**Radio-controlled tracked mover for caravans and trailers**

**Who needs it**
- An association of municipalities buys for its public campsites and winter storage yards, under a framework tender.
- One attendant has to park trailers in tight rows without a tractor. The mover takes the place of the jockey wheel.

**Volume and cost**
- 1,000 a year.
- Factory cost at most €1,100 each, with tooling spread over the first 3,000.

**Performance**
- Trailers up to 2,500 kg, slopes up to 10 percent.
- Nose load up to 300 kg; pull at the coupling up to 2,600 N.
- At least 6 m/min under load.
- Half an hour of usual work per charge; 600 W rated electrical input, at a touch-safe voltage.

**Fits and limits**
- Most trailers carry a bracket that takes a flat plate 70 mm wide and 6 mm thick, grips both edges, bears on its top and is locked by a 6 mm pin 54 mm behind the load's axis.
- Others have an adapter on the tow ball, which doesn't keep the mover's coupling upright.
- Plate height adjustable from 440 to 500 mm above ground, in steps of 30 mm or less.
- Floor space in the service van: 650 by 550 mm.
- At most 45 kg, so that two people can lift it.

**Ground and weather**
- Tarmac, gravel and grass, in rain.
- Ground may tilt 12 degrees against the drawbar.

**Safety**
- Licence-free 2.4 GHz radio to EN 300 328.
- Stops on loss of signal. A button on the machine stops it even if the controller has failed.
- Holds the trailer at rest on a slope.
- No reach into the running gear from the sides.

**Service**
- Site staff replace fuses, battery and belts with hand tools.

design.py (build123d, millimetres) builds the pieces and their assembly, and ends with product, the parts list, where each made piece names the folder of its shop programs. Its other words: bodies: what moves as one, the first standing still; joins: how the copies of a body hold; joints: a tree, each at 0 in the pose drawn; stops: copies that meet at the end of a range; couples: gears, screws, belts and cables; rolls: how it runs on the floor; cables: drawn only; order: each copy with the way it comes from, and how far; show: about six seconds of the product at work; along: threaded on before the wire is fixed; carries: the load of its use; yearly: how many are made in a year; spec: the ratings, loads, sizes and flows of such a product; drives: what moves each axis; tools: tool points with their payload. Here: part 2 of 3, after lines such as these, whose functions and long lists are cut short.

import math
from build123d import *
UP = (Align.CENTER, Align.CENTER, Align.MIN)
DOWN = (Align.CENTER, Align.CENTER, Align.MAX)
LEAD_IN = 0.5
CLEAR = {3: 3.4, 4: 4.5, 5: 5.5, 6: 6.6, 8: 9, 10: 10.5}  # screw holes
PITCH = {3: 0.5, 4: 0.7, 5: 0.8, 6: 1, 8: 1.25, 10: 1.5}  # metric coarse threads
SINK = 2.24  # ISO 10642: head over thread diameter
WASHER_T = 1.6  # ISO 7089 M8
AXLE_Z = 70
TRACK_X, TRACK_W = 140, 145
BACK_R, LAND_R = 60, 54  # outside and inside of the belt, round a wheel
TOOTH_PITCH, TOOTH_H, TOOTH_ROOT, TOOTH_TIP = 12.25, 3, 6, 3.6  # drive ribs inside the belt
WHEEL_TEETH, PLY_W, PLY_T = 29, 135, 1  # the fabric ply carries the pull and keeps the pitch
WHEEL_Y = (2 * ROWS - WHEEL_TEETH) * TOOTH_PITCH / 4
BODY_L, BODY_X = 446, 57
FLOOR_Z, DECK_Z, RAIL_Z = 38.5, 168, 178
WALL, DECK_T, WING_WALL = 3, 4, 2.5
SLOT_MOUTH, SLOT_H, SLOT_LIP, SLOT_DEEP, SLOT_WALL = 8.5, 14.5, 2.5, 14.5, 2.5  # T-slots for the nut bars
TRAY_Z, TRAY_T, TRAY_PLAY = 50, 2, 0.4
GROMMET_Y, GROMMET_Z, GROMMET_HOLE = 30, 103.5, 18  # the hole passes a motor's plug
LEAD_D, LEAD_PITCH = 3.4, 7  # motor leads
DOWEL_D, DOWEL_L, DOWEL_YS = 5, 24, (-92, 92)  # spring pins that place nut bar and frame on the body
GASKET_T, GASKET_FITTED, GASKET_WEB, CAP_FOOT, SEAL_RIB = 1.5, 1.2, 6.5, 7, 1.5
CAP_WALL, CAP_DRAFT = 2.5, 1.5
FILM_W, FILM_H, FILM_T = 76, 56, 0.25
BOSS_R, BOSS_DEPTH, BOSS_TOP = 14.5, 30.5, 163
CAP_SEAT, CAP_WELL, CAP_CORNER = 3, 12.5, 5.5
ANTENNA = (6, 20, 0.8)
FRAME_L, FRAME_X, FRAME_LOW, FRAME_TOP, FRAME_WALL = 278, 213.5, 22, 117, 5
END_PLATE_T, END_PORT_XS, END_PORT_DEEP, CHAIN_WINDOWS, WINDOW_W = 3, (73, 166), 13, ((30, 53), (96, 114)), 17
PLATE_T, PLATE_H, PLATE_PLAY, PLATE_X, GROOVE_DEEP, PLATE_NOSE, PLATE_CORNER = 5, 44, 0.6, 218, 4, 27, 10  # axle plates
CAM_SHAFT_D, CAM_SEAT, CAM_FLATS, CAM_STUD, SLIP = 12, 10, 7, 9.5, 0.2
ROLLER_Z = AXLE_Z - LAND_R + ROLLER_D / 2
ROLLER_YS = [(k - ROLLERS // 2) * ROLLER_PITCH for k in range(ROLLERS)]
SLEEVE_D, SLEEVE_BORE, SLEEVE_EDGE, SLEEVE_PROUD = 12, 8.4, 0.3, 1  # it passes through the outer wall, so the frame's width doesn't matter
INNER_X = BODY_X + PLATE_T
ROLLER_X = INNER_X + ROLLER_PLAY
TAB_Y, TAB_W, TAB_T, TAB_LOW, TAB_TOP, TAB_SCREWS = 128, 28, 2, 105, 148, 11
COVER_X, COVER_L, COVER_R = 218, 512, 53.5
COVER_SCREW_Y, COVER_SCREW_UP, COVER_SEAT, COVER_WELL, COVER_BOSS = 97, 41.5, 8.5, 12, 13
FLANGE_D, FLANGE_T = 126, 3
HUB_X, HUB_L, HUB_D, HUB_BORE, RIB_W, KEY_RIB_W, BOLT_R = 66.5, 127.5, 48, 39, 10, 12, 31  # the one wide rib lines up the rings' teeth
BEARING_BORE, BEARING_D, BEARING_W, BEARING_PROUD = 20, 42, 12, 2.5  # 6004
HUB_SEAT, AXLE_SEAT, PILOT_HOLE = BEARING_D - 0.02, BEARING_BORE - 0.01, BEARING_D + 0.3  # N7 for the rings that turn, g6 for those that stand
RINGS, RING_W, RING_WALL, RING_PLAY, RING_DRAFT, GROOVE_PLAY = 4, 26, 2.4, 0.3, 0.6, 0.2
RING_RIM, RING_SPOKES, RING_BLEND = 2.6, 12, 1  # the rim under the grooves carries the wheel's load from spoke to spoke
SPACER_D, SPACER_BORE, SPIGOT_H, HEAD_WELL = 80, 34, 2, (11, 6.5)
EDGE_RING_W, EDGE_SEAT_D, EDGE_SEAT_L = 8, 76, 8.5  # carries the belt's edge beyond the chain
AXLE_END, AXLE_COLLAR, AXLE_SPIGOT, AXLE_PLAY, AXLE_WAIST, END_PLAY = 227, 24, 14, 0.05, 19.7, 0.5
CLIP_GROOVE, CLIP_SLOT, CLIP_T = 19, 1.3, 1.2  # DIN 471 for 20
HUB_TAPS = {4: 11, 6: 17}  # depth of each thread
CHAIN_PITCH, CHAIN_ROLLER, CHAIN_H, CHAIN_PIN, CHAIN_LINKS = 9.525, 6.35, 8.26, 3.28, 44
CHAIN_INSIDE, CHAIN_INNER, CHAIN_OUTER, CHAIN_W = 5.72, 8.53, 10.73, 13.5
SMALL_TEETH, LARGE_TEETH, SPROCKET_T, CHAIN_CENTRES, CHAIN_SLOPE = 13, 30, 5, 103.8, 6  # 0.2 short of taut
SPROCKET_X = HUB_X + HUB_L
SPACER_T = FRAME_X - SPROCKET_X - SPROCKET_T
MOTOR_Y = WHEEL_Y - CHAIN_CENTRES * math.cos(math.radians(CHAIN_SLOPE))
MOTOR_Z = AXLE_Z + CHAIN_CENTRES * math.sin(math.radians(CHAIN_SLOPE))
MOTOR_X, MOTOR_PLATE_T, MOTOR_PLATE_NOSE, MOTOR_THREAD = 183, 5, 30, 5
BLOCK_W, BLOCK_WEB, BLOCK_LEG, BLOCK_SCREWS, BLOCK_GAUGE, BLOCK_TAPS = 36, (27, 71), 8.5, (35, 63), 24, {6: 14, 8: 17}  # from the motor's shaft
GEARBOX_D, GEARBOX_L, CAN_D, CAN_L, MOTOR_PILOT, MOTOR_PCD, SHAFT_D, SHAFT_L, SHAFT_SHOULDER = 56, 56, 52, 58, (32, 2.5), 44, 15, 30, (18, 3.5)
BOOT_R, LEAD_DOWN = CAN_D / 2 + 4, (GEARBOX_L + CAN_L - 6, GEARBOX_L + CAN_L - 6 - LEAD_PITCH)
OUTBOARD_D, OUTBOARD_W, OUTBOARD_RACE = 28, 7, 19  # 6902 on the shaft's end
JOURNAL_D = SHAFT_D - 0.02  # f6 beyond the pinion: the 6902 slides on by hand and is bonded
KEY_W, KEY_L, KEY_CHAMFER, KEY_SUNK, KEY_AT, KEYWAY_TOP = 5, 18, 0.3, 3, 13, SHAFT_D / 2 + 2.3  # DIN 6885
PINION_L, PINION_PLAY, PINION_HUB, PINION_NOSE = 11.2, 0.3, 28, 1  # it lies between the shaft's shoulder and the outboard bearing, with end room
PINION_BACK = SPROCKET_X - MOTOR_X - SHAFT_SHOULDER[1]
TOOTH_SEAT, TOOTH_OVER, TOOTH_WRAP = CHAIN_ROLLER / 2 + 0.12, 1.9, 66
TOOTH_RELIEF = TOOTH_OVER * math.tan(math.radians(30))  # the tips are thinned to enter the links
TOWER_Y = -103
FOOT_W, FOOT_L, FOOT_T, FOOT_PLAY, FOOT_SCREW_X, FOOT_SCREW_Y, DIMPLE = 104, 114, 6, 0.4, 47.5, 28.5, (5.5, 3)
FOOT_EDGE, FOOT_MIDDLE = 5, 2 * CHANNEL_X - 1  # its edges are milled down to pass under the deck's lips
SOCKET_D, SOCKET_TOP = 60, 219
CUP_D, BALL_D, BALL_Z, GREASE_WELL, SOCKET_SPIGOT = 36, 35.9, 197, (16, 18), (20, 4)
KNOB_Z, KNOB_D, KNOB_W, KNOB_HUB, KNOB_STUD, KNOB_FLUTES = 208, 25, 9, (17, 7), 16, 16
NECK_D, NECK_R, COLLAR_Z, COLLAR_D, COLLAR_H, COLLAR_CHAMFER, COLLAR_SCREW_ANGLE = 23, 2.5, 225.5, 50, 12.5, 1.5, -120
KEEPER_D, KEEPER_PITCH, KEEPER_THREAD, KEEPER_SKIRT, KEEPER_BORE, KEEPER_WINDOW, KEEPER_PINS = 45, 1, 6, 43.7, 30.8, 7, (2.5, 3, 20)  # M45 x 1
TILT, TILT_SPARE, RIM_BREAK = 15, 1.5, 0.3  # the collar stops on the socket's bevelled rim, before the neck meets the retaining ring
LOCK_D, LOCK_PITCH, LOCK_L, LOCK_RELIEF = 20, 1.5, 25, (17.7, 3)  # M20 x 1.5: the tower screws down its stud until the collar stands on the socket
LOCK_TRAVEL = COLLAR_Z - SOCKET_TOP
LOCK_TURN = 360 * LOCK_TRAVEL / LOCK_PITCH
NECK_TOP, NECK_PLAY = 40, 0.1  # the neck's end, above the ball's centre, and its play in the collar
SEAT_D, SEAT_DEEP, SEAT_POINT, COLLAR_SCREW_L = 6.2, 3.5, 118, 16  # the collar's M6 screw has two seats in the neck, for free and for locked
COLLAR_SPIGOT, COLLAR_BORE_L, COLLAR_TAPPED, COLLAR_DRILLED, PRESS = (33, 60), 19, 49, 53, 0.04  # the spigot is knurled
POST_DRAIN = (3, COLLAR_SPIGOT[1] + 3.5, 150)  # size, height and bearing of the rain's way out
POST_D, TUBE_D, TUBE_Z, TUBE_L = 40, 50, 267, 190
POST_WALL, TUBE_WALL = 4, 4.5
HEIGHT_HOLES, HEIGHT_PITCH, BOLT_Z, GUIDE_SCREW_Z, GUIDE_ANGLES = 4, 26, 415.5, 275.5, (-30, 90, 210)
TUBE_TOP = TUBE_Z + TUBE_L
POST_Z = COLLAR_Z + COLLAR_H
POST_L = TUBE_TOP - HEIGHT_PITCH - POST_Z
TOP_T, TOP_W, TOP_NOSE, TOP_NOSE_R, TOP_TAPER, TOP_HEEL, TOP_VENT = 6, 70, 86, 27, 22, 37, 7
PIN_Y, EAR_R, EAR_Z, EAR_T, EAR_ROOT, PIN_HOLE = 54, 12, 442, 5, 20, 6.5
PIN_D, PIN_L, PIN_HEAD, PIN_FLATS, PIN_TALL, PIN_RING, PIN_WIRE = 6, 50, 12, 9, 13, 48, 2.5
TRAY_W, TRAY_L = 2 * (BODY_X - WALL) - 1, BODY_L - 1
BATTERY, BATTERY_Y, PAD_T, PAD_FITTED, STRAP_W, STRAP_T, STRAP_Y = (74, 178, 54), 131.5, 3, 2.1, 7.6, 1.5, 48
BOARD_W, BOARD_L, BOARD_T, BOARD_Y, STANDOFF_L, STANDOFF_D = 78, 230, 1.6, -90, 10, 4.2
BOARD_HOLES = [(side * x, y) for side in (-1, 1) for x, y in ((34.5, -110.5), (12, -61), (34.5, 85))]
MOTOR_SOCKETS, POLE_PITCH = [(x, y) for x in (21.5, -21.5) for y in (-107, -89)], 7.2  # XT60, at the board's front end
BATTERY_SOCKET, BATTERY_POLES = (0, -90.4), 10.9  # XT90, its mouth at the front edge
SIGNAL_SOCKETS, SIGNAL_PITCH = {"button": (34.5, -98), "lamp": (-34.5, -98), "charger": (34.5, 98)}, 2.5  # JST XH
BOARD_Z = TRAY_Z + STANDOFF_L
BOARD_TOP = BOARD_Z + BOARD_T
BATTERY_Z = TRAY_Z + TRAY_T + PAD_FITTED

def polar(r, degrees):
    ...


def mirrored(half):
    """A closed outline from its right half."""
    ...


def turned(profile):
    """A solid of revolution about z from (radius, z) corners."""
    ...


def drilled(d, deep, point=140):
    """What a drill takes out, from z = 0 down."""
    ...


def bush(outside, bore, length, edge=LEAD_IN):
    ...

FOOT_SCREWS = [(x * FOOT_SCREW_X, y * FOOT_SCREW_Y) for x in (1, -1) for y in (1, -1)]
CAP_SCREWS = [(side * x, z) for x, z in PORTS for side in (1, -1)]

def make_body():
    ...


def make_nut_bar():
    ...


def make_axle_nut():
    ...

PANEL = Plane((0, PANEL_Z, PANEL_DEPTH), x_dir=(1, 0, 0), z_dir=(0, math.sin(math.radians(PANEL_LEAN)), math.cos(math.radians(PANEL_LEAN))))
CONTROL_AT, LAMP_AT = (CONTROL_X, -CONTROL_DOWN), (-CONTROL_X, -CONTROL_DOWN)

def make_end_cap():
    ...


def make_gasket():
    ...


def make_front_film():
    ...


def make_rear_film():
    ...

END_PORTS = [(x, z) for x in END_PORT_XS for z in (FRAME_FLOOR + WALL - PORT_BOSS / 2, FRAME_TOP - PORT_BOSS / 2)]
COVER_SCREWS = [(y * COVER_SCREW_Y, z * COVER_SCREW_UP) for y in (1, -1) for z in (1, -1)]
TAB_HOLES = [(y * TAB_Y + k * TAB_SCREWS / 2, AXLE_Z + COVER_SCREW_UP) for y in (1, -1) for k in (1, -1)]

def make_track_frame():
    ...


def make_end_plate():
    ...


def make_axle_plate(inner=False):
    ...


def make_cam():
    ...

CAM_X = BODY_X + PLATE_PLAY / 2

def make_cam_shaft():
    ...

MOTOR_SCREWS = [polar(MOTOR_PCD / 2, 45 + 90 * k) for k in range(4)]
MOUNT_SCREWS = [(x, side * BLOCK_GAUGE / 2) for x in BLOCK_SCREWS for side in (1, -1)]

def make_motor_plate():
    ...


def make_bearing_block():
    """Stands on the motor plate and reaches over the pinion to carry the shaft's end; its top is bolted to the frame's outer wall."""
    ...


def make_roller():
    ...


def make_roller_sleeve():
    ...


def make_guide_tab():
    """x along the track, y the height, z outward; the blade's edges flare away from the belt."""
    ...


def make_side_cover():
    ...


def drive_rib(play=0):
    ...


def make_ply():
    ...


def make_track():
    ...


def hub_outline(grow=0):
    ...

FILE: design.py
def make_hub():
    seat = BEARING_W - BEARING_PROUD
    with BuildPart() as hub:
        extrude(hub_outline(), amount=HUB_L)
        r = HUB_SEAT / 2
        add(turned([(0, 0), (r + LEAD_IN, 0), (r, LEAD_IN), (r, seat), (HUB_BORE / 2, seat), (HUB_BORE / 2, HUB_L - seat), (r, HUB_L - seat), (r, HUB_L - LEAD_IN), (r + LEAD_IN, HUB_L), (0, HUB_L)]), mode=Mode.SUBTRACT)
        for d, end in ((4, Plane.YX), (6, Plane.XY.offset(HUB_L))):  # M4 for the inner flange, M6 for the sprocket
            with Locations(end), PolarLocations(BOLT_R, 4):
                Cylinder(d / 2, HUB_TAPS[d], align=DOWN, mode=Mode.SUBTRACT)
                add(drilled(d - PITCH[d], HUB_TAPS[d] + 3), mode=Mode.SUBTRACT)
    return hub.part


RING_L = HUB_L / RINGS - 0.1
RING_RIM_R = LAND_R - TOOTH_H - GROOVE_PLAY - RING_RIM


def ring_outline():
    with BuildSketch() as teeth:
        Circle(LAND_R)
        with PolarLocations(0, WHEEL_TEETH, start_angle=-90):
            Polygon(*drive_rib(GROOVE_PLAY), align=None, mode=Mode.SUBTRACT)
    return teeth.sketch


def ring_pockets():
    """The cored pockets between rim, spokes and sleeve."""
    with BuildSketch() as pockets:
        Circle(RING_RIM_R)
        add(hub_outline(RING_PLAY + RING_WALL), mode=Mode.SUBTRACT)
        with PolarLocations(0, RING_SPOKES // 2, angular_range=180):
            Rectangle(2 * LAND_R, RING_WALL - 0.4, mode=Mode.SUBTRACT)
        fillet(pockets.vertices().filter_by(lambda v: math.hypot(v.X, v.Y) > RING_RIM_R - 0.01), RING_BLEND)
    return pockets.sketch


def make_toothed_ring():
    with BuildPart() as ring:
        extrude(ring_outline(), amount=RING_W, taper=RING_DRAFT)
        extrude(Pos(0, 0, RING_WALL) * ring_pockets(), amount=RING_W, taper=-RING_DRAFT, mode=Mode.SUBTRACT)
        extrude(Pos(0, 0, RING_L) * hub_outline(RING_PLAY + RING_WALL - 0.4), amount=RING_W - RING_L, taper=-RING_DRAFT)  # the sleeve spaces the next ring
        extrude(hub_outline(RING_PLAY), amount=RING_L, taper=-RING_DRAFT, mode=Mode.SUBTRACT)
    return ring.part


def edge_ring_outline():
    with BuildSketch() as ring:
        Circle(LAND_R)
        Circle(EDGE_SEAT_D / 2 + SLIP, mode=Mode.SUBTRACT)
    return ring.sketch


def make_edge_ring():
    with BuildPart() as ring:
        extrude(edge_ring_outline(), amount=EDGE_RING_W)
    return ring.part


def flange_outline():
    with BuildSketch() as flange:
        Circle(FLANGE_D / 2)
        Circle(PILOT_HOLE / 2, mode=Mode.SUBTRACT)
    return flange.sketch


def make_flange():
    with BuildPart() as flange:
        extrude(flange_outline(), amount=FLANGE_T)
        with Locations((0, 0, FLANGE_T)), PolarLocations(BOLT_R, 4):
            CounterSinkHole(CLEAR[4] / 2, SINK * 4 / 2, counter_sink_angle=90)
    return flange.part


def pitch_radius(teeth):
    return CHAIN_PITCH / 2 / math.sin(math.pi / teeth)


def sprocket_outline(teeth, phase=0):
    """Teeth for an ISO 606 chain: a roller's seat between two straight flanks"""
    p, seat, step = pitch_radius(teeth), TOOTH_SEAT, 360 / teeth
    with BuildSketch() as sprocket:
        with BuildLine():
            for k in range(teeth):
                a = phase + k * step
                here, there = polar(p, a), polar(p, a + step)
                root = [here + polar(seat, a + 180 + way * TOOTH_WRAP) for way in (1, 0, -1)]
                tips = [polar(p + TOOTH_OVER, a + step / 2 + way * math.degrees(0.7 / p)) for way in (-1, 1)]
                ThreePointArc(*root)
                Polyline(root[2], *tips, there + polar(seat, a + step + 180 + TOOTH_WRAP))
        make_face()
    return sprocket.sketch


def tooth_blank(teeth):
    """The rim that the teeth are cut from, thinned on both sides beyond the pitch circle."""
    p = pitch_radius(teeth)
    return [(p, 0), (p + TOOTH_OVER, TOOTH_RELIEF), (p + TOOTH_OVER, SPROCKET_T - TOOTH_RELIEF), (p, SPROCKET_T)]


def pinion_profile():
    """Its nose touches the outboard bearing's inner ring only."""
    hub, bore, nose, face, c = PINION_HUB / 2, SHAFT_D / 2, OUTBOARD_RACE / 2, PINION_L - PINION_NOSE, LEAD_IN
    return [(bore + c, -PINION_BACK), (hub - c, -PINION_BACK), (hub, c - PINION_BACK), (hub, 0), *tooth_blank(SMALL_TEETH), (hub, SPROCKET_T), (hub, face - c), (hub - c, face),
            (nose, face), (nose, PINION_L), (bore + c, PINION_L), (bore, PINION_L - c), (bore, c - PINION_BACK)]


def make_motor_sprocket():
    with BuildPart() as sprocket:
        add(turned(pinion_profile()))
        extrude(sprocket_outline(SMALL_TEETH), amount=2 * PINION_L, both=True, mode=Mode.INTERSECT)
        Box(KEYWAY_TOP, KEY_W, 2 * PINION_L, align=(Align.MIN, Align.CENTER, Align.CENTER), mode=Mode.SUBTRACT)
    return sprocket.part


def wheel_sprocket_outline():
    with BuildSketch() as sprocket:
        add(sprocket_outline(LARGE_TEETH, CHAIN_SLOPE))
        Circle(PILOT_HOLE / 2, mode=Mode.SUBTRACT)
        with PolarLocations(BOLT_R, 4):
            Circle(CLEAR[6] / 2, mode=Mode.SUBTRACT)
    return sprocket.sketch


def make_wheel_sprocket():
    with BuildPart() as sprocket:
        extrude(wheel_sprocket_outline(), amount=SPROCKET_T)
        add(turned([(0, 0), *tooth_blank(LARGE_TEETH), (0, SPROCKET_T)]), mode=Mode.INTERSECT)
    return sprocket.part


def wheel_spacer_profile():
    r, seat, pilot, bore, top, step, c = SPACER_D / 2, EDGE_SEAT_D / 2, BEARING_D / 2, SPACER_BORE / 2, SPACER_T + SPIGOT_H, SPACER_T - EDGE_SEAT_L, LEAD_IN
    return [(bore, -SPIGOT_H), (pilot - c, -SPIGOT_H), (pilot, c - SPIGOT_H), (pilot, 0), (r - c, 0), (r, c), (r, step - c), (r - c, step), (seat, step), (seat, SPACER_T - c), (seat - c, SPACER_T),
            (pilot, SPACER_T), (pilot, top - c), (pilot - c, top), (bore, top)]


def make_wheel_spacer():
    with BuildPart() as spacer:
        add(turned(wheel_spacer_profile()))
        with Locations((0, 0, SPACER_T)):
            with PolarLocations(BOLT_R, 4):
                CounterBoreHole(CLEAR[6] / 2, HEAD_WELL[0] / 2, HEAD_WELL[1])
            with PolarLocations(BOLT_R, 4, start_angle=45):
                Hole(4 / 2)
    return spacer.part


AXLE_L = AXLE_END - BODY_X
AXLE_SEATS = [x - BODY_X for x in (HUB_X - BEARING_PROUD, SPROCKET_X + BEARING_PROUD)]  # outer faces of the two bearings
CLIP_AT = PLATE_X + PLATE_T + END_PLAY - BODY_X


def axle_waist():
    """Between the seats, so that the inner bearing slides freely to its own."""
    first, last = AXLE_SEATS[0] + BEARING_W + 1, AXLE_SEATS[1] - BEARING_W - 1
    return [(AXLE_SEAT / 2, first), (AXLE_WAIST / 2, first + 1), (AXLE_WAIST / 2, last - 1), (AXLE_SEAT / 2, last)]


def axle_profile(recesses=True):
    """A bolt through it draws its collar and the inner axle plate against the body, and takes the side thrust of steering."""
    r, end, spigot, bore, c = AXLE_SEAT / 2, (BEARING_BORE - AXLE_PLAY) / 2, (AXLE_SPIGOT - AXLE_PLAY) / 2, CLEAR[8] / 2, LEAD_IN
    slot = [(end, CLIP_AT - 0.1), (CLIP_GROOVE / 2, CLIP_AT - 0.1), (CLIP_GROOVE / 2, CLIP_AT - 0.1 + CLIP_SLOT), (end, CLIP_AT - 0.1 + CLIP_SLOT)]
    return [(bore, c), (spigot - c, c), (spigot, 2 * c), (spigot, PLATE_T), (AXLE_COLLAR / 2, PLATE_T), (AXLE_COLLAR / 2, AXLE_SEATS[0]), (r, AXLE_SEATS[0]), *axle_waist() * recesses,
            (r, AXLE_SEATS[1]), (end, AXLE_SEATS[1] + 1), *slot * recesses, (end, AXLE_L - c), (end - c, AXLE_L), (bore, AXLE_L)]


def make_axle():
    return turned(axle_profile())


AXLE_SPACER = (25, BEARING_BORE + 0.2, PLATE_X - SPROCKET_X - BEARING_PROUD - END_PLAY / 2)


def make_axle_spacer():
    return bush(*AXLE_SPACER, SLEEVE_EDGE)


# ---------------------------------------------------------------- tower

def foot_outline():
    with BuildSketch() as foot:
        RectangleRounded(FOOT_W, FOOT_L, 3)
        Circle((SOCKET_SPIGOT[0] + 0.3) / 2, mode=Mode.SUBTRACT)
    return foot.sketch


def make_foot_plate():
    with BuildPart() as foot:
        extrude(foot_outline(), amount=FOOT_T)
        with Locations((0, 0, FOOT_T)), GridLocations(FOOT_W, 0, 2, 1):
            Box(FOOT_W - FOOT_MIDDLE, FOOT_L, FOOT_T - FOOT_EDGE, align=DOWN, mode=Mode.SUBTRACT)
        with Locations(*[(x, y, FOOT_EDGE) for x, y in FOOT_SCREWS]):  # seats for the set screws' tips
            Hole(DIMPLE[0] / 2, DIMPLE[1])
    return foot.part


SOCKET_Z = DECK_Z + FOOT_T


KEEPER_H, KEEPER_PILOT = SOCKET_TOP - BALL_Z, KEEPER_SKIRT + SLIP


def socket_rim():
    """From the top face to the outside: a bevel on which the collar's underside lies at full tilt."""
    tilt, r = math.radians(TILT), SOCKET_D / 2 - RIM_BREAK
    start = (COLLAR_Z - BALL_Z - KEEPER_H * math.cos(tilt)) / math.sin(tilt)
    low = KEEPER_H - (r - start) * math.tan(tilt)
    return [(start, KEEPER_H), (r, low), (SOCKET_D / 2, low - RIM_BREAK)]


def make_socket():
    """About the ball's centre, where the retaining ring stands on a shoulder."""
    r, thread, pilot, top, low, spigot = SOCKET_D / 2, KEEPER_D / 2, KEEPER_PILOT / 2, KEEPER_H, SOCKET_Z - BALL_Z, SOCKET_SPIGOT[0] / 2
    end, threaded = low - SOCKET_SPIGOT[1], top - KEEPER_THREAD - KEEPER_PITCH
    with BuildPart() as socket:
        add(turned([(0, end), (spigot - LEAD_IN, end), (spigot, end + LEAD_IN), (spigot, low), (r, low), *socket_rim()[::-1], (thread, top), (thread, threaded), (pilot, threaded), (pilot, 0), (0, 0)]))
        Sphere(CUP_D / 2, mode=Mode.SUBTRACT)
        add(drilled(*GREASE_WELL), mode=Mode.SUBTRACT)
        with BuildSketch(Plane.YZ, Plane.XZ):  # M6 for the knobs
            with Locations((0, KNOB_Z - BALL_Z)):
                Circle(6 / 2)
        extrude(amount=r, both=True, mode=Mode.SUBTRACT)
    return socket.part


def keeper_cone():
    """From the ring's bore to its mouth: it clears the neck at full tilt."""
    cone = math.radians(TILT + TILT_SPARE)
    slope, r = math.tan(cone), NECK_D / 2 / math.cos(cone)
    return [(KEEPER_BORE / 2, (KEEPER_BORE / 2 - r) / slope), (r + KEEPER_H * slope, KEEPER_H)]


def keeper_outside():
    r, skirt, step, c = KEEPER_D / 2, KEEPER_SKIRT / 2, KEEPER_H - KEEPER_THREAD, LEAD_IN
    return [(skirt - c, 0), (skirt, c), (skirt, step), (r, step + r - skirt), (r, KEEPER_H - c), (r - c, KEEPER_H)]


KEEPER_PIN_HOLES = [polar(KEEPER_PINS[2], a) + Vector(0, 0, KEEPER_H) for a in (45, 225)]


def make_retaining_ring():
    """Screwed home over the ball and eased back to the next window; the knobs' studs pass through the windows and lock it."""
    with BuildPart() as ring:
        add(turned([(KEEPER_BORE / 2, 0), *keeper_outside(), *keeper_cone()[::-1]]))
        Sphere(CUP_D / 2, mode=Mode.SUBTRACT)
        with BuildSketch(Plane.YZ, Plane.XZ):
            with Locations((0, KNOB_Z - BALL_Z)):
                Circle(KEEPER_WINDOW / 2)
        extrude(amount=KEEPER_D, both=True, mode=Mode.SUBTRACT)
        with Locations(*KEEPER_PIN_HOLES):  # for a pin spanner
            add(drilled(*KEEPER_PINS[:2]), mode=Mode.SUBTRACT)
    return ring.part


STUD_R, STUD_TOP = (NECK_D - NECK_PLAY) / 2, NECK_TOP + LOCK_RELIEF[1] + LOCK_L
COLLAR_SCREW_Z = COLLAR_Z + COLLAR_H / 2
SCREW_SEATS = [(COLLAR_SCREW_ANGLE, COLLAR_SCREW_Z - BALL_Z), (COLLAR_SCREW_ANGLE - LOCK_TURN, COLLAR_SCREW_Z - BALL_Z - LOCK_TRAVEL)]  # bearing and height: free, locked


def stud_shank(relief=True):
    """From the threaded end down to the neck."""
    r, root, c = LOCK_D / 2, LOCK_RELIEF[0] / 2, LEAD_IN
    groove = [(r, STUD_TOP - LOCK_L), (root, STUD_TOP - LOCK_L), (root, NECK_TOP)] if relief else [(r, NECK_TOP)]
    return [(root, STUD_TOP), (r, STUD_TOP - r + root), *groove, (STUD_R - c, NECK_TOP), (STUD_R, NECK_TOP - c)]


def stud_section():
    """Half the ball stud, about the ball's centre; the flat under the ball lies over the grease well."""
    with BuildSketch() as section:
        with Locations(Rot(0, 0, 180)):
            Circle(BALL_D / 2)
        Polygon((0, 0), (STUD_R, 0), *stud_shank()[::-1], (0, STUD_TOP), align=None)
        with Locations((0, 1 - BALL_D / 2)):
            Rectangle(BALL_D, 2 * STUD_TOP, align=Align.MIN, mode=Mode.INTERSECT)
        fillet(section.vertices().filter_by(lambda v: abs(v.X - STUD_R) < 0.01).sort_by(Axis.Y)[0], NECK_R)
    return section.sketch


def make_ball_stud():
    """With the collar on the socket it works as a tie."""
    with BuildPart() as stud:
        with BuildSketch(Plane.XZ):
            add(stud_section())
        revolve(axis=Axis.Z)
        # The seats are drilled at assembly, through a bush in the collar's hole, so that they agree with the thread
        with Locations(*[Plane(polar(STUD_R, bearing) + Vector(0, 0, z), z_dir=polar(1, bearing)) for bearing, z in SCREW_SEATS]):
            add(drilled(SEAT_D, SEAT_DEEP, SEAT_POINT), mode=Mode.SUBTRACT)
    return stud.part

def post_profile():
    r, bore, seat, c = POST_D / 2, POST_D / 2 - POST_WALL, COLLAR_SPIGOT[0] / 2, LEAD_IN
    return [(seat + c, 0), (r - c, 0), (r, c), (r, POST_L - 1), (r - 1, POST_L), (bore, POST_L), (bore, COLLAR_SPIGOT[1] + 2), (seat, COLLAR_SPIGOT[1] + 1), (seat, c)]


POST_HOLES = [BOLT_Z - POST_Z - k * HEIGHT_PITCH for k in range(HEIGHT_HOLES - 1)]


def make_post():
    with BuildPart() as post:
        add(turned(post_profile()))
        with Locations(Plane.YZ), Locations(*[(0, z) for z in POST_HOLES]):
            Cylinder(CLEAR[10] / 2, TUBE_D, mode=Mode.SUBTRACT)
        with Locations(Rot(0, 0, POST_DRAIN[2]) * Location(Plane.YZ) * Pos(0, POST_DRAIN[1])):
            Cylinder(POST_DRAIN[0] / 2, POST_D, align=UP, mode=Mode.SUBTRACT)
    return post.part


def collar_bore():
    """From the underside: a guide for the neck, then the thread."""
    bore, c = NECK_D / 2, LEAD_IN
    return [(bore + c, 0), (bore, c), (bore, COLLAR_BORE_L), (LOCK_D / 2, COLLAR_BORE_L), (LOCK_D / 2, COLLAR_TAPPED), (0, COLLAR_TAPPED)]


def collar_outside():
    """From the underside to the end of the spigot, which is pressed into the post."""
    r, spigot, top, c = COLLAR_D / 2, (COLLAR_SPIGOT[0] + PRESS) / 2, COLLAR_H + COLLAR_SPIGOT[1], LEAD_IN
    return [(r - COLLAR_CHAMFER, 0), (r, COLLAR_CHAMFER), (r, COLLAR_H - c), (r - c, COLLAR_H), (spigot, COLLAR_H), (spigot, top - 2), (spigot - c, top), (0, top)]


def make_collar():
    with BuildPart() as collar:
        add(turned([*collar_bore()[::-1], *collar_outside()]))
        with Locations(Plane.YX):
            add(drilled(LOCK_D - LOCK_PITCH, COLLAR_DRILLED), mode=Mode.SUBTRACT)
        with Locations(Plane.YZ), Locations((0, COLLAR_H / 2)):
            Cylinder(6 / 2, COLLAR_D, align=UP, mode=Mode.SUBTRACT)
    return collar.part


HEIGHT_ZS = [BOLT_Z - TUBE_Z + (1 - k) * HEIGHT_PITCH for k in range(HEIGHT_HOLES)]


def make_outer_tube():
    with BuildPart() as tube:
        Cylinder(TUBE_D / 2, TUBE_L, align=UP)
        Hole(TUBE_D / 2 - TUBE_WALL)
        with Locations(Plane.YZ), Locations(*[(0, z) for z in HEIGHT_ZS]):
            Cylinder(CLEAR[10] / 2, 2 * TUBE_D, mode=Mode.SUBTRACT)
        with Locations(*[Rot(0, 0, a) * Location(Plane.YZ) * Pos(0, GUIDE_SCREW_Z - TUBE_Z) for a in GUIDE_ANGLES]):
            Cylinder(5 / 2, TUBE_D, align=UP, mode=Mode.SUBTRACT)
    return tube.part


def coupling_outline():
    half, centre = TOP_W / 2, Vector(0, TOP_NOSE_R - TOP_NOSE)
    corner = Vector(half, -TOP_TAPER) - centre
    touch = centre + polar(TOP_NOSE_R, math.degrees(math.atan2(corner.Y, corner.X) - math.acos(TOP_NOSE_R / corner.length)))
    with BuildSketch() as plate:
        Polygon(*mirrored([(touch.X, touch.Y), (half, -TOP_TAPER), (half, TOP_HEEL), (EAR_R, TOP_HEEL), (EAR_R, PIN_Y)]), align=None)
        fillet(plate.vertices().filter_by(lambda v: abs(v.Y - TOP_HEEL) < 0.01), 3)
        with Locations(centre):
            Circle(TOP_NOSE_R)
        with Locations((0, PIN_Y)):
            Circle(EAR_R)
            Circle(PIN_HOLE / 2, mode=Mode.SUBTRACT)
        Circle(TOP_VENT / 2, mode=Mode.SUBTRACT)
    return plate.sketch


def make_coupling_plate():
    with BuildPart() as plate:
        extrude(coupling_outline(), amount=TOP_T)
    return plate.part


def ear_outline():
    root = math.sqrt((TUBE_D / 2) ** 2 - (EAR_ROOT - 3) ** 2)
    with BuildSketch() as ear:
        Polygon(*mirrored([(EAR_ROOT, root), (EAR_R, PIN_Y)]), align=None)
        with Locations((0, PIN_Y)):
            Circle(EAR_R)
            Circle(PIN_HOLE / 2, mode=Mode.SUBTRACT)
        Circle(TUBE_D / 2, mode=Mode.SUBTRACT)
    return ear.sketch


def make_ear():
    with BuildPart() as ear:
        extrude(ear_outline(), amount=EAR_T)
    return ear.part


# ---------------------------------------------------------------- tray and board

STRAP_YS = (BATTERY_Y - STRAP_Y, BATTERY_Y + STRAP_Y)


def tray_outline():
    with BuildSketch() as tray:
        Rectangle(TRAY_W, TRAY_L)
        chamfer(tray.vertices(), 1)
        with Locations(*[(x * (BATTERY[0] / 2 + STRAP_T), y) for x in (1, -1) for y in STRAP_YS]):
            RectangleRounded(2 * STRAP_T, STRAP_W + 2, 0.6, mode=Mode.SUBTRACT)
    return tray.sketch


def make_tray():
    with BuildPart() as tray:
        extrude(tray_outline(), amount=TRAY_T)
        with Locations(*[(x, BOARD_Y + y) for x, y in BOARD_HOLES]):
            Hole(STANDOFF_D / 2)
    return tray.part


def pad_outline():
    with BuildSketch() as pad:
        RectangleRounded(BATTERY[0] - 2, BATTERY[1] - 2, 3)
    return pad.sketch


def make_battery_pad():
    with BuildPart() as pad:
        extrude(pad_outline(), amount=PAD_T)
    return pad.part


def make_control_board():
    with BuildPart() as board:
        with BuildSketch():
            Rectangle(BOARD_W, BOARD_L)
            with Locations(*BOARD_HOLES):
                Circle(3.2 / 2, mode=Mode.SUBTRACT)
            for sockets, pitch, pin in ((MOTOR_SOCKETS, POLE_PITCH, 4.5), ([BATTERY_SOCKET], BATTERY_POLES, 3.8)):
                with Locations(*sockets), GridLocations(pitch, 0, 2, 1):
                    Circle(pin / 2, mode=Mode.SUBTRACT)
        extrude(amount=BOARD_T)
    return board.part


# ---------------------------------------------------------------- bought parts

def shank(d, length):
    tip = min(0.12 * d, 0.6)
    return [(0, -length), (d / 2 - tip, -length), (d / 2, tip - length)]


def keyed(profile, flats, top, deep):
    """A screw with a hexagon socket."""
    with BuildPart() as screw:
        add(turned(profile))
        with BuildSketch(Plane.XY.offset(top)):
            RegularPolygon(flats / 2, 6, major_radius=False)
        extrude(amount=-deep, mode=Mode.SUBTRACT)
    return screw.part


def make_cap_screw(d, length):  # ISO 4762
    head, flats = {6: (10, 5), 10: (16, 8)}[d]
    return keyed([*shank(d, length), (d / 2, 0), (head / 2, 0), (head / 2, 0.9 * d), (head / 2 - 0.09 * d, d), (0, d)], flats, d, 0.55 * d)


def make_button_screw(d, length):  # ISO 7380
    return keyed([*shank(d, length), (d / 2, 0), (0.95 * d, 0), (0.95 * d, 0.08 * d), (0.86 * d, 0.22 * d), (0.66 * d, 0.42 * d), (0.39 * d, 0.55 * d), (0, 0.55 * d)], {4: 2.5, 5: 3}[d], 0.55 * d, 0.33 * d)


def make_sunk_screw(d, length):  # ISO 10642
    return keyed([*shank(d, length), (d / 2, (1 - SINK) * d / 2), (SINK * d / 2, 0), (0, 0)], {4: 2.5, 5: 3}[d], 0, 0.44 * d)


def make_set_screw(d, length):  # ISO 4026
    return keyed([*shank(d, length), (d / 2, 0), (0, 0)], d / 2, 0, 0.4 * length)


def make_pan_screw(d, length, point=False):  # ISO 7045, and tapping screws
    head, high = {3: (5.6, 2.4), 4: (8, 3.1), 4.2: (8, 3.5)}[d]
    tip = [(0, -length), (0.4, -length), (d / 2, 0.8 * d - length)] if point else shank(d, length)
    with BuildPart() as screw:
        add(turned([*tip, (d / 2, 0), (head / 2, 0), (head / 2, 0.45 * high), (0.43 * head, 0.78 * high), (0.3 * head, high), (0, high)]))
        with Locations((0, 0, high)), PolarLocations(0, 2, angular_range=180):
            Box(0.52 * head, 0.12 * head, 0.55 * high, align=DOWN, mode=Mode.SUBTRACT)
    return screw.part


def hexagon(flats, high):
    with BuildPart() as prism:
        with BuildSketch():
            RegularPolygon(flats / 2, 6, major_radius=False)
        extrude(amount=high)
        corner, edge = flats * 0.58, flats * 0.062
        add(turned([(0, 0), (flats / 2, 0), (corner, edge), (corner, high - edge), (flats / 2, high), (0, high)]), mode=Mode.INTERSECT)
    return prism.part


def make_bolt(length):  # ISO 4017 M8
    with BuildPart() as bolt:
        add([hexagon(13, 5.3), turned([*shank(8, length), (4, 0), (0, 0)])])
    return bolt.part


def make_nut(d, flats, high):
    with BuildPart() as nut:
        add(hexagon(flats, high))
        Hole(d / 2)
    return nut.part


def make_lock_nut():  # ISO 7040 M10
    with BuildPart() as nut:
        add(hexagon(16, 8.4))
        add(turned([(0, 8.4), (7.5, 8.4), (7.5, 10.3), (6.4, 11.4), (0, 11.4)]))
        Hole(10 / 2)
    return nut.part


def make_ring(outside, bore, high):  # washers, bearing rings, standoffs
    return turned([(bore / 2, 0), (outside / 2, 0), (outside / 2, high), (bore / 2, high)])


def make_spring_pin():  # ISO 8752
    r = DOWEL_D / 2
    with BuildPart() as pin:
        add(turned([(r - 1, 0), (r - 0.5, 0), (r, -1), (r, 1 - DOWEL_L), (r - 0.5, -DOWEL_L), (r - 1, -DOWEL_L)]))
        Box(0.6, DOWEL_D, DOWEL_L, align=(Align.CENTER, Align.MAX, Align.MAX), mode=Mode.SUBTRACT)
    return pin.part


def make_circlip():
    inner = CLIP_GROOVE / 2
    with BuildPart() as clip:
        with BuildSketch():
            with Locations((0, 0.5)):
                Circle(inner + 2.1)
            Rectangle(11.6, inner + 4, align=(Align.CENTER, Align.MAX))
            Circle(inner + 4, mode=Mode.INTERSECT)
            Circle(inner, mode=Mode.SUBTRACT)
            Rectangle(3.6, 2 * inner, align=(Align.CENTER, Align.MAX), mode=Mode.SUBTRACT)
            with Locations((-3.8, -10.8), (3.8, -10.8)):
                Circle(1, mode=Mode.SUBTRACT)
        extrude(amount=CLIP_T)
    return clip.part


def make_gearbox():
    with BuildPart() as box:
        Cylinder(GEARBOX_D / 2, GEARBOX_L, align=DOWN)
        chamfer(box.edges().filter_by(GeomType.CIRCLE), LEAD_IN)
        Cylinder(MOTOR_PILOT[0] / 2, MOTOR_PILOT[1], align=UP)
        with PolarLocations(MOTOR_PCD / 2, 4, 45):
            Cylinder(MOTOR_THREAD / 2, 10, align=DOWN, mode=Mode.SUBTRACT)
        Cylinder(SHAFT_SHOULDER[0] / 2 + 0.05, 40, mode=Mode.SUBTRACT)
    return box.part


def make_motor():
    with BuildPart() as motor:
        with Locations((0, 0, -GEARBOX_L)):
            Cylinder(CAN_D / 2, CAN_L, align=DOWN)
        fillet(motor.edges().sort_by(Axis.Z)[0], 1.5)
        with Locations(Rot(0, 0, 45) * Pos(BOOT_R, 0, -sum(LEAD_DOWN) / 2)):  # the moulded boot that seals the leads in
            Box(6, 8, 2 * LEAD_PITCH, align=(Align.MAX, Align.CENTER, Align.CENTER))
    return motor.part


KEY_SEAT = Plane((SHAFT_D / 2 - KEY_SUNK, 0, KEY_AT), x_dir=(0, 0, 1), z_dir=(1, 0, 0))


def make_motor_shaft():
    r, journal, shoulder, at = SHAFT_D / 2, JOURNAL_D / 2, SHAFT_SHOULDER[0] / 2, SHAFT_SHOULDER[1]
    step = at + PINION_BACK + PINION_L
    with BuildPart() as shaft:
        add(turned([(0, -20), (shoulder, -20), (shoulder, at), (r, at), (r, step), (journal, step), (journal, SHAFT_L - LEAD_IN), (journal - LEAD_IN, SHAFT_L), (0, SHAFT_L)]))
        with BuildSketch(KEY_SEAT):
            SlotOverall(KEY_L, KEY_W)
        extrude(amount=KEY_W, mode=Mode.SUBTRACT)
    return shaft.part


def make_key():
    with BuildPart() as key:
        with BuildSketch():
            SlotOverall(KEY_L, KEY_W)
        extrude(amount=KEY_W)
        chamfer(key.faces().sort_by(Axis.Z)[0].edges() + key.faces().sort_by(Axis.Z)[-1].edges(), KEY_CHAMFER)
    return key.part


def make_chain():
    """Round the motor's sprocket at the origin and the wheel's at +x."""
    small, large = pitch_radius(SMALL_TEETH), pitch_radius(LARGE_TEETH)
    lean = math.degrees(math.asin((large - small) / CHAIN_CENTRES))
    first, last = (90 - lean) / 360 * SMALL_TEETH, CHAIN_LINKS / 2 - (90 + lean) / 360 * LARGE_TEETH  # in pitches, where the straight run begins and ends
    start, end = polar(small, 90 + lean), Vector(CHAIN_CENTRES, 0) + polar(large, 90 + lean)
    pins = [polar(small, 180 - s * 360 / SMALL_TEETH) if s < first else start + (end - start) * ((s - first) / (last - first)) if s < last
            else Vector(CHAIN_CENTRES, 0) + polar(large, (CHAIN_LINKS / 2 - s) * 360 / LARGE_TEETH) for s in range(CHAIN_LINKS // 2 + 1)]
    pins += [Vector(p.X, -p.Y) for p in pins[-2::-1]]
    links = [Location((p + q) / 2, math.degrees(math.atan2(q.Y - p.Y, q.X - p.X))) for p, q in zip(pins, pins[1:])]
    with BuildPart() as chain:
        for places, inside, outside in ((links[::2], CHAIN_INSIDE, CHAIN_INNER), (links[1::2], CHAIN_INNER + 0.1, CHAIN_OUTER)):
            with BuildSketch(Plane.XY.offset(inside / 2), Plane.XY.offset(-outside / 2)):
                with Locations(*places):
                    SlotCenterToCenter(CHAIN_PITCH, CHAIN_H)
            extrude(amount=(outside - inside) / 2)
        with Locations(*pins[:-1]):
            Cylinder(CHAIN_ROLLER / 2, CHAIN_INSIDE)
            Cylinder(CHAIN_PIN / 2, CHAIN_W)
    return chain.part


def make_knob():
    """The stud's tip is at the origin."""
    grip = KNOB_STUD + KNOB_HUB[1]
    with BuildPart() as knob:
        with BuildSketch(Plane.XZ):
            with BuildLine():
                Polyline((0, grip + KNOB_W + 2), (0, 0), (3, 0), (3, KNOB_STUD), (KNOB_HUB[0] / 2, KNOB_STUD), (KNOB_HUB[0] / 2 + 1, grip), (KNOB_D / 2 - 1, grip), (KNOB_D / 2, grip + 1),
                         (KNOB_D / 2, grip + KNOB_W - 1), (KNOB_D / 2 - 1.5, grip + KNOB_W))
                TangentArc((0, grip + KNOB_W + 2), (KNOB_D / 2 - 1.5, grip + KNOB_W), tangent=(1, 0))
            make_face()
        revolve(axis=Axis.Z)
        with PolarLocations(KNOB_D / 2 + 0.4, KNOB_FLUTES):
            Cylinder(1.5, 2 * grip, align=UP, mode=Mode.SUBTRACT)
    return knob.part


def make_linch_pin():
    with BuildPart() as pin:
        add(turned([(0, -PIN_L), (PIN_D / 4, -PIN_L), (PIN_D / 2, 3 - PIN_L), (PIN_D / 2, 0), (PIN_HEAD / 2, 0), (PIN_HEAD / 2, PIN_TALL - 1.5), (PIN_HEAD / 2 - 1.5, PIN_TALL), (0, PIN_TALL)]))
        Box(PIN_FLATS, PIN_HEAD, 2 * PIN_L, mode=Mode.INTERSECT)  # the head's flats
        with Locations(Plane.YZ), Locations((0, PIN_TALL / 2)):
            Cylinder(PIN_WIRE / 2 + 0.05, 2 * PIN_HEAD, mode=Mode.SUBTRACT)
    return pin.part


RING_MEAN, RING_END = (PIN_RING - PIN_WIRE) / 2, PIN_HEAD / 2 + PIN_WIRE
RING_DROP = RING_MEAN + math.sqrt(RING_MEAN ** 2 - RING_END ** 2)
RING_LEAN = math.degrees(math.asin((PIN_D + PIN_WIRE) / 2 / RING_DROP))  # shut, it presses on the pin's side


def make_linch_ring():
    with BuildPart() as ring:
        with BuildLine(Plane.XZ) as path:
            Line((0.5, 0), (RING_END, 0))
            ThreePointArc((RING_END, 0), (0, -RING_DROP), (-RING_END, 0))
            Line((-RING_END, 0), (-0.5, 0))
            fillet([v for v in path.vertices() if abs(v.X) > 1], 1.5 * PIN_WIRE)
        with BuildSketch(Plane.YZ.offset(0.5)):
            Circle(PIN_WIRE / 2)
        sweep(path=path.wires()[0])
    return ring.part


def make_grommet():
    """It grips and seals its two leads."""
    r = GROMMET_HOLE / 2
    with BuildPart() as grommet:
        add(turned([(0, 2), (r + 0.5, 2), (r + 1, 1.4), (r + 1, 0), (r, 0), (r, -WALL), (r + 0.8, -WALL), (r + 0.8, -WALL - 0.6), (r - 0.6, -WALL - 2.5), (0, -WALL - 2.5)]))
        with GridLocations(0, LEAD_PITCH, 1, 2):
            Hole(LEAD_D / 2)
    return grommet.part


def with_tags(profile, apart):
    """A panel part with two solder tags under its lowest face."""
    with BuildPart() as part:
        add(turned(profile))
        with Locations((0, 0, profile[0][1])), GridLocations(apart, 0, 2, 1):
            Box(0.5, 2.2, 4.5, align=DOWN)
    return part.part


def make_button_body():
    return with_tags([(0, -18), (5, -18), (5, -12), (6, -12), (6, 0), (8.5, 0), (8.5, 0.4), (7.5, 0.9), (4.6, 0.9), (4.6, -2.5), (0, -2.5)], 5)


def make_button():
    return turned([(0, -1), (4.5, -1), (4.5, 0.95), (4.25, 1.2), (0, 1.2)])


def make_charge_socket():
    return with_tags([(0, -14), (6, -14), (6, 0), (6.9, 0), (6.9, 1.5), (6.4, 2), (3.15, 2), (3.15, -8), (1.2, -8), (1.2, 1), (0, 1)], 5)


def make_dust_cap():
    with BuildPart() as cap:
        add(turned([(1.5, -3), (3, -3), (3.3, -2), (3.3, 2), (8, 2), (8, 3.5), (7, 4.5), (0, 4.5), (0, 1.5), (1.5, 1.5)]))
        with Locations((0, -10, 2)):  # pull tab
            Box(4, 8, 1.5, align=UP)
    return cap.part


def make_lamp():
    with BuildPart() as lamp:
        Cylinder(5.8 / 2, 1, align=UP)
        Cylinder(5 / 2, 4.4, align=UP)
        with GridLocations(2.5, 0, 2, 1):
            Box(0.5, 0.5, 6, align=DOWN)
    return lamp.part


def make_antenna():
    with BuildPart() as antenna:
        Box(*ANTENNA, align=DOWN)
    return antenna.part


def make_battery():
    with BuildPart() as pack:
        Box(*BATTERY, align=UP)
        fillet(pack.edges().filter_by(Axis.Y), 3)
        with Locations((0, -BATTERY[1] / 2, BATTERY[2] - 10)), GridLocations(BATTERY_POLES, 0, 2, 1):  # terminals
            Box(7, 6, 7)
    return pack.part


def make_strap():
    """Round the battery and under the tray; the battery's underside is at y = 0."""
    low = -PAD_FITTED - TRAY_T
    with BuildPart() as strap:
        with BuildSketch():
            with Locations((0, (BATTERY[2] + low) / 2)):
                RectangleRounded(BATTERY[0] + 2 * STRAP_T, BATTERY[2] - low + 2 * STRAP_T, STRAP_T + 0.1)
                Rectangle(BATTERY[0], BATTERY[2] - low, mode=Mode.SUBTRACT)
        extrude(amount=STRAP_W / 2, both=True)
        with Locations((BATTERY[0] / 4, BATTERY[2] + 4)):
            Box(11, 8, STRAP_W + 4)
    return strap.part


def plug_face(width, thick, inset=0):
    """A keyed plug's outline: two corners are cut."""
    w, t = width / 2 - inset, thick / 2 - inset
    return [(-w, -t), (w - t / 2, -t), (w, -t / 2), (w, t / 2), (w - t / 2, t), (-w, t)]


def make_socket_housing(width, thick, high):
    with BuildPart() as socket:
        with BuildSketch():
            Polygon(*plug_face(width, thick), align=None)
        extrude(amount=high)
        with BuildSketch(Plane.XY.offset(high)):
            Polygon(*plug_face(width, thick, 0.8), align=None)
        extrude(amount=-high / 2, mode=Mode.SUBTRACT)
    return socket.part


def make_plug(width, thick, high):
    with BuildPart() as plug:
        with BuildSketch():
            Polygon(*plug_face(width, thick), align=None)
        extrude(amount=high / 2)
        with BuildSketch():
            Polygon(*plug_face(width, thick, 0.78), align=None)  # a light grip in its socket
        extrude(amount=-high / 2)
    return plug.part


XT90, XT60, XH = (20.8, 10.4, 27), (15.8, 8.2, 16), (7.4, 5.8, 7)


# ---------------------------------------------------------------- places

SIDES = (Location(), Rot(0, 0, 180))  # left, right
ENDS = (-1, 1)
CORNERS = [(side, end) for side in SIDES for end in ENDS]


def outward(side, x, y=0, z=0, turn=0):
    """A place on one side of the machine whose z points outward and whose y points up."""
    return side * Location(Plane.YZ.offset(x)) * Pos(y, z) * Rot(0, 0, turn)


def on_wheels(x, turn=0):
    return [outward(side, x, end * WHEEL_Y, AXLE_Z, 90 - 90 * end + turn) for side, end in CORNERS]


def on_motors(x):
    """x of the place points along the chain, away from the wheel."""
    return [outward(side, x, end * MOTOR_Y, MOTOR_Z, 180 - CHAIN_SLOPE if end > 0 else CHAIN_SLOPE) for side, end in CORNERS]


def bolt_circle(places):
    return [place * Pos(polar(BOLT_R, 90 * k)) for place in places for k in range(4)]


FLIP = Rot(180, 0, 0)
MOTORS = [outward(side, MOTOR_X, end * MOTOR_Y, MOTOR_Z, 45 + 45 * end) for side, end in CORNERS]
MOUNTS = [outward(side, MOTOR_X, end * MOTOR_Y, MOTOR_Z, 90 + 90 * end) for side, end in CORNERS]
PINIONS, OUTBOARDS = on_motors(SPROCKET_X), on_motors(SPROCKET_X + PINION_L + PINION_PLAY)
OUTER_PLATES = [outward(side, PLATE_X + PLATE_T / 2, end * WHEEL_Y, AXLE_Z) * Rot(0, 90 - 90 * end, 0) * Pos(0, 0, -PLATE_T / 2) for side, end in CORNERS]
CLAMPS = [place * Pos(x, 0, PLATE_X + PLATE_T - MOTOR_X) for place in MOUNTS for x in BLOCK_SCREWS]
LOCKS = [outward(side, PLATE_X + PLATE_T, 0, AXLE_Z) for side in SIDES]
BEARINGS = [place * Pos(0, 0, x) for place in on_wheels(0) for x in (HUB_X - BEARING_PROUD, SPROCKET_X + BEARING_PROUD - BEARING_W)]
INNER_FLANGES, OUTER_FLANGES = [place * FLIP for place in on_wheels(HUB_X)], on_wheels(FRAME_X, 45)
CAPS = [side * Location(Plane.XZ.offset(BODY_L / 2 + GASKET_FITTED)) for side in SIDES]  # front, rear
PANELS = [cap * Location(PANEL) for cap in CAPS]
BUTTON, CHARGE = (panel * Pos(*CONTROL_AT, FILM_T) for panel in PANELS)
LAMP = PANELS[0] * Pos(*LAMP_AT, -CAP_WALL - 1)
AERIAL = CAPS[0] * Pos(0, BOSS_TOP - CAP_WALL - 2 - ANTENNA[1] / 2, BOSS_DEPTH - CAP_WALL - 0.6)
TOWER, BOARD = Pos(0, TOWER_Y), Pos(0, BOARD_Y, BOARD_TOP)
KNOB_TIP = math.sqrt((BALL_D / 2) ** 2 - (KNOB_Z - BALL_Z - 3) ** 2)  # the tips bear on the ball above its equator
KNOBS = [TOWER * outward(Rot(0, 0, 90 * k), KNOB_TIP, 0, KNOB_Z) for k in range(4)]
SCREW_TIP = STUD_R - SEAT_DEEP - (SEAT_D / 2 - shank(6, 0)[1][0]) / math.tan(math.radians(SEAT_POINT / 2))  # the tip's rim bears in the seat's cone
COLLAR_SCREW = TOWER * outward(Rot(0, 0, COLLAR_SCREW_ANGLE), SCREW_TIP + COLLAR_SCREW_L, 0, COLLAR_SCREW_Z)
PIN = TOWER * Pos(0, PIN_Y, TUBE_TOP + TOP_T)
POWER_SOCKETS = [BOARD * Pos(x, y) * Rot(0, 0, 180 * (x > 0)) for x, y in MOTOR_SOCKETS]
INLET = BOARD * Pos(BATTERY_SOCKET[0], XT90[2] - BOARD_L / 2, XT90[1] / 2) * Rot(90, 0, 0)
SIGNALS = [BOARD * Pos(*at) * Rot(0, 0, 90) for at in SIGNAL_SOCKETS.values()]


def copies(piece, places):
    return [place * piece for place in places]


if __name__ == "__main__":
    assembly = Compound(children=[
        make_body(),  # Body-1
        *copies(make_nut_bar(), [outward(side, BODY_X - SLOT_LIP, 0, ROLLER_Z) for side in SIDES]),  # Nut bar
        *copies(make_spring_pin(), [outward(side, INNER_X, y, ROLLER_Z) for side in SIDES for y in DOWEL_YS]),  # Spring pin
        *copies(make_axle_nut(), on_wheels(BODY_X - SLOT_LIP)),  # Axle nut
        *copies(make_grommet(), [outward(side, BODY_X, end * GROMMET_Y, GROMMET_Z) for side, end in CORNERS]),  # Grommet
        *copies(make_gasket(), [cap * Pos(0, 0, -GASKET_FITTED) for cap in CAPS]),  # Gasket
        *copies(make_end_cap(), CAPS),  # End cap
        *copies(make_pan_screw(4.2, 19, True), [cap * Pos(x, z, CAP_SEAT) for cap in CAPS for x, z in CAP_SCREWS]),  # Cap screw
        PANELS[0] * make_front_film(),  # Front film-1
        PANELS[1] * make_rear_film(),  # Rear film-1
        *copies(make_track_frame(), SIDES),  # Track frame
        *copies(make_cam_shaft(), [outward(side, CAM_X, 0, AXLE_Z) for side in SIDES]),  # Cam shaft
        *copies(make_cam(), [outward(side, x, 0, AXLE_Z) for side in SIDES for x in (CAM_X, PLATE_X)]),  # Cam
        *copies(make_ring(12, 6.4, WASHER_T), LOCKS),  # Cam washer
        *copies(make_nut(6, 10, 5.2), [place * Pos(0, 0, WASHER_T) for place in LOCKS]),  # Cam nut
        *copies(make_motor_plate(), MOUNTS),  # Motor plate
        *copies(make_bearing_block(), [place * Pos(0, 0, MOTOR_PLATE_T) for place in MOUNTS]),  # Bearing block
        *copies(make_cap_screw(6, 16), [place * Pos(*at) * FLIP for place in MOUNTS for at in MOUNT_SCREWS]),  # Block screw
        *copies(make_gearbox(), MOTORS),  # Gearbox
        *copies(make_motor(), MOTORS),  # Motor
        *copies(make_motor_shaft(), on_motors(MOTOR_X)),  # Motor shaft
        *copies(make_key(), [place * Location(KEY_SEAT) for place in on_motors(MOTOR_X)]),  # Key
        *copies(make_motor_sprocket(), PINIONS),  # Motor sprocket
        *copies(make_ring(OUTBOARD_RACE, SHAFT_D, OUTBOARD_W), OUTBOARDS),  # Outboard inner ring
        *copies(make_ring(OUTBOARD_D, OUTBOARD_RACE + 0.2, OUTBOARD_W), OUTBOARDS),  # Outboard outer ring
        *copies(make_sunk_screw(MOTOR_THREAD, 12), [place * Pos(p.X, p.Y, MOTOR_PLATE_T) for place in MOUNTS for p in MOTOR_SCREWS]),  # Motor screw
        *copies(make_chain(), [place * Rot(0, 0, 180) for place in on_motors(SPROCKET_X + SPROCKET_T / 2)]),  # Chain
        *copies(make_end_plate(), [side * Location(Plane.XZ.offset(-end * (FRAME_L + END_PLATE_T) / 2 - END_PLATE_T / 2)) for side, end in CORNERS]),  # End plate
        *copies(make_pan_screw(4.2, 13, True), [side * Location(Plane((x, end * (FRAME_L / 2 + END_PLATE_T), z), z_dir=(0, end, 0))) for side, end in CORNERS for x, z in END_PORTS]),  # End plate screw
        *copies(make_axle_plate(inner=True), on_wheels(BODY_X)),  # Inner axle plate
        *copies(make_axle_plate(), OUTER_PLATES),  # Axle plate
        *copies(make_roller(), [outward(side, ROLLER_X, y, ROLLER_Z) for side in SIDES for y in ROLLER_YS]),  # Roller
        *copies(make_roller_sleeve(), [outward(side, INNER_X, y, ROLLER_Z) for side in SIDES for y in ROLLER_YS]),  # Roller sleeve
        *copies(make_bolt(170), [outward(side, FRAME_X + SLEEVE_PROUD, y, ROLLER_Z) for side in SIDES for y in ROLLER_YS]),  # Roller bolt
        *copies(make_bolt(25), [place * Pos(0, 0, WASHER_T) for place in CLAMPS]),  # Plate bolt
        *copies(make_ring(16, 8.4, WASHER_T), CLAMPS),  # Washer
        *copies(make_bolt(180), on_wheels(AXLE_END)),  # Axle bolt
        *copies(make_axle(), on_wheels(BODY_X)),  # Axle
        *copies(make_axle_spacer(), on_wheels(SPROCKET_X + BEARING_PROUD)),  # Axle spacer
        *copies(make_circlip(), on_wheels(BODY_X + CLIP_AT, -90)),  # Circlip
        *copies(make_ring(27, BEARING_BORE, BEARING_W), BEARINGS),  # Bearing inner ring
        *copies(make_ring(BEARING_D, 27.2, BEARING_W), BEARINGS),  # Bearing outer ring
        *copies(make_hub(), on_wheels(HUB_X)),  # Hub
        *copies(make_toothed_ring(), [place * Pos(0, 0, k * HUB_L / RINGS) for place in on_wheels(HUB_X) for k in range(RINGS)]),  # Toothed ring
        *copies(make_wheel_sprocket(), on_wheels(SPROCKET_X)),  # Wheel sprocket
        *copies(make_wheel_spacer(), on_wheels(SPROCKET_X + SPROCKET_T)),  # Wheel spacer

        *copies(make_edge_ring(), on_wheels(FRAME_X - EDGE_SEAT_L)),  # Edge ring
        *copies(make_cap_screw(6, 25), bolt_circle(on_wheels(FRAME_X - HEAD_WELL[1]))),  # Sprocket screw
        *copies(make_flange(), INNER_FLANGES + OUTER_FLANGES),  # Flange
        *copies(make_sunk_screw(4, 12), bolt_circle([place * Pos(0, 0, FLANGE_T) for place in INNER_FLANGES + OUTER_FLANGES])),  # Flange screw
        *copies(make_track(), [outward(side, TRACK_X, 0, AXLE_Z) for side in SIDES]),  # Track
        *copies(make_ply(), [outward(side, TRACK_X, 0, AXLE_Z) for side in SIDES]),  # Track ply
        *copies(make_guide_tab(), [outward(side, FRAME_X, end * TAB_Y) for side, end in CORNERS]),  # Guide tab
        *copies(make_button_screw(4, 8), [outward(side, FRAME_X + TAB_T, *at) for side in SIDES for at in TAB_HOLES]),  # Tab screw
        *copies(make_side_cover(), [outward(side, COVER_X, 0, AXLE_Z) for side in SIDES]),  # Side cover
        *copies(make_pan_screw(4, 20), [outward(side, COVER_X + COVER_SEAT, y, AXLE_Z + z) for side in SIDES for y, z in COVER_SCREWS]),  # Cover screw
        TOWER * Pos(0, 0, DECK_Z) * make_foot_plate(),  # Foot plate-1
        *copies(make_set_screw(5, 10), [TOWER * Pos(x, y, DECK_Z + FOOT_EDGE - DIMPLE[1] + 10) for x, y in FOOT_SCREWS]),  # Foot screw
        TOWER * Pos(0, 0, BALL_Z) * make_socket(),  # Ball socket-1
        TOWER * Pos(0, 0, BALL_Z) * make_retaining_ring(),  # Retaining ring-1
        *copies(make_knob(), KNOBS),  # Knob
        TOWER * Pos(0, 0, BALL_Z) * make_ball_stud(),  # Ball stud-1
        TOWER * Pos(0, 0, POST_Z) * make_post(),  # Post-1
        TOWER * Pos(0, 0, COLLAR_Z) * Rot(0, 0, COLLAR_SCREW_ANGLE) * make_collar(),  # Collar-1
        COLLAR_SCREW * make_set_screw(6, COLLAR_SCREW_L),  # Collar screw-1
        TOWER * Pos(0, 0, TUBE_Z) * make_outer_tube(),  # Outer tube-1
        *copies(make_button_screw(5, 6), [TOWER * outward(Rot(0, 0, a), POST_D / 2 + 6, 0, GUIDE_SCREW_Z) for a in GUIDE_ANGLES]),  # Guide screw
        TOWER * Pos(0, 0, TUBE_TOP) * make_coupling_plate(),  # Coupling plate-1
        TOWER * Pos(0, 0, EAR_Z) * make_ear(),  # Ear-1
        TOWER * outward(SIDES[0], TUBE_D / 2, 0, BOLT_Z) * make_cap_screw(10, 65),  # Height bolt-1
        TOWER * outward(SIDES[1], TUBE_D / 2, 0, BOLT_Z) * make_lock_nut(),  # Height nut-1
        PIN * make_linch_pin(),  # Linch pin-1
        PIN * Pos(0, 0, PIN_TALL / 2) * Rot(RING_LEAN, 0, 0) * make_linch_ring(),  # Linch ring-1
        Pos(0, 0, TRAY_Z) * make_tray(),  # Tray-1
        *copies(make_ring(STANDOFF_D, 3, STANDOFF_L), [Pos(x, BOARD_Y + y, TRAY_Z) for x, y in BOARD_HOLES]),  # Standoff
        Pos(0, BOARD_Y, BOARD_Z) * make_control_board(),  # Control board-1
        *copies(make_pan_screw(3, 6), [BOARD * Pos(*at) for at in BOARD_HOLES]),  # Board screw
        *copies(make_socket_housing(*XT60), POWER_SOCKETS),  # Power socket
        *copies(make_plug(*XT60), [place * Pos(0, 0, XT60[2]) for place in POWER_SOCKETS]),  # Power plug
        INLET * make_socket_housing(*XT90),  # Battery socket-1
        INLET * Pos(0, 0, XT90[2]) * make_plug(*XT90),  # Battery plug-1
        *copies(make_socket_housing(*XH), SIGNALS),  # Signal socket
        *copies(make_plug(*XH), [place * Pos(0, 0, XH[2]) for place in SIGNALS]),  # Signal plug
        Pos(0, BATTERY_Y, TRAY_Z + TRAY_T) * make_battery_pad(),  # Battery pad-1
        Pos(0, BATTERY_Y, BATTERY_Z) * make_battery(),  # Battery-1
        *copies(make_strap(), [Location(Plane.XZ.offset(-y)) * Pos(0, BATTERY_Z) for y in STRAP_YS]),  # Battery strap
        BUTTON * make_button_body(),  # Button body-1
        BUTTON * make_button(),  # Button-1
        BUTTON * Pos(0, 0, -FILM_T - CAP_WALL - 3) * make_nut(12, 14, 3),  # Button nut-1
        LAMP * make_lamp(),  # Status lamp-1
        AERIAL * make_antenna(),  # Antenna-1
        CHARGE * make_charge_socket(),  # Charging socket-1
        CHARGE * Pos(0, 0, -FILM_T - CAP_WALL - 3) * make_nut(12, 14, 3),  # Socket nut-1
        CHARGE * make_dust_cap(),  # Dust cap-1
    ])


# ---------------------------------------------------------------- product

def named(piece, count=1, group=0):
    """The names of one group of copies."""
    return [f"{piece}-{group * count + k + 1}" for k in range(count)]


def way(place, x=0, y=0, z=1):
    return list((place * Pos(x, y, z)).position - place.position)


def point(place, x=0, y=0, z=0):
    return list((place * Pos(x, y, z)).position)


def put(names, direction=None, travel=30):
    return {"put": names, **({"from": list(direction), "travel": travel} if direction else {})}


def group(name, steps, direction, travel):
    return [{"group": name, "steps": steps}, put(["@" + name], direction, travel)]


def made(folder, material, finish, **more):
    return {"folder": folder, "material": material, "finish": finish, **more}


def bought(name, material, finish, grams, **more):
    return {"bought": name, "material": material, "finish": finish, "grams": grams, **more}


def thread(d, start, end, male=False, pitch=None):
    return {"male": male, "d": d, "pitch": pitch or PITCH[d], "from": list(start), "to": list(end)}


WHEELS = ["left front", "left rear", "right rear", "right front"]
ABOVE, BELOW, FRONT, REAR = (0, 0, 1), (0, 0, -1), (0, -1, 0), (0, 1, 0)
ZINC, ALLOY, BLACK = "zinc steel", "aluminium", "#2e2f31 plastic"
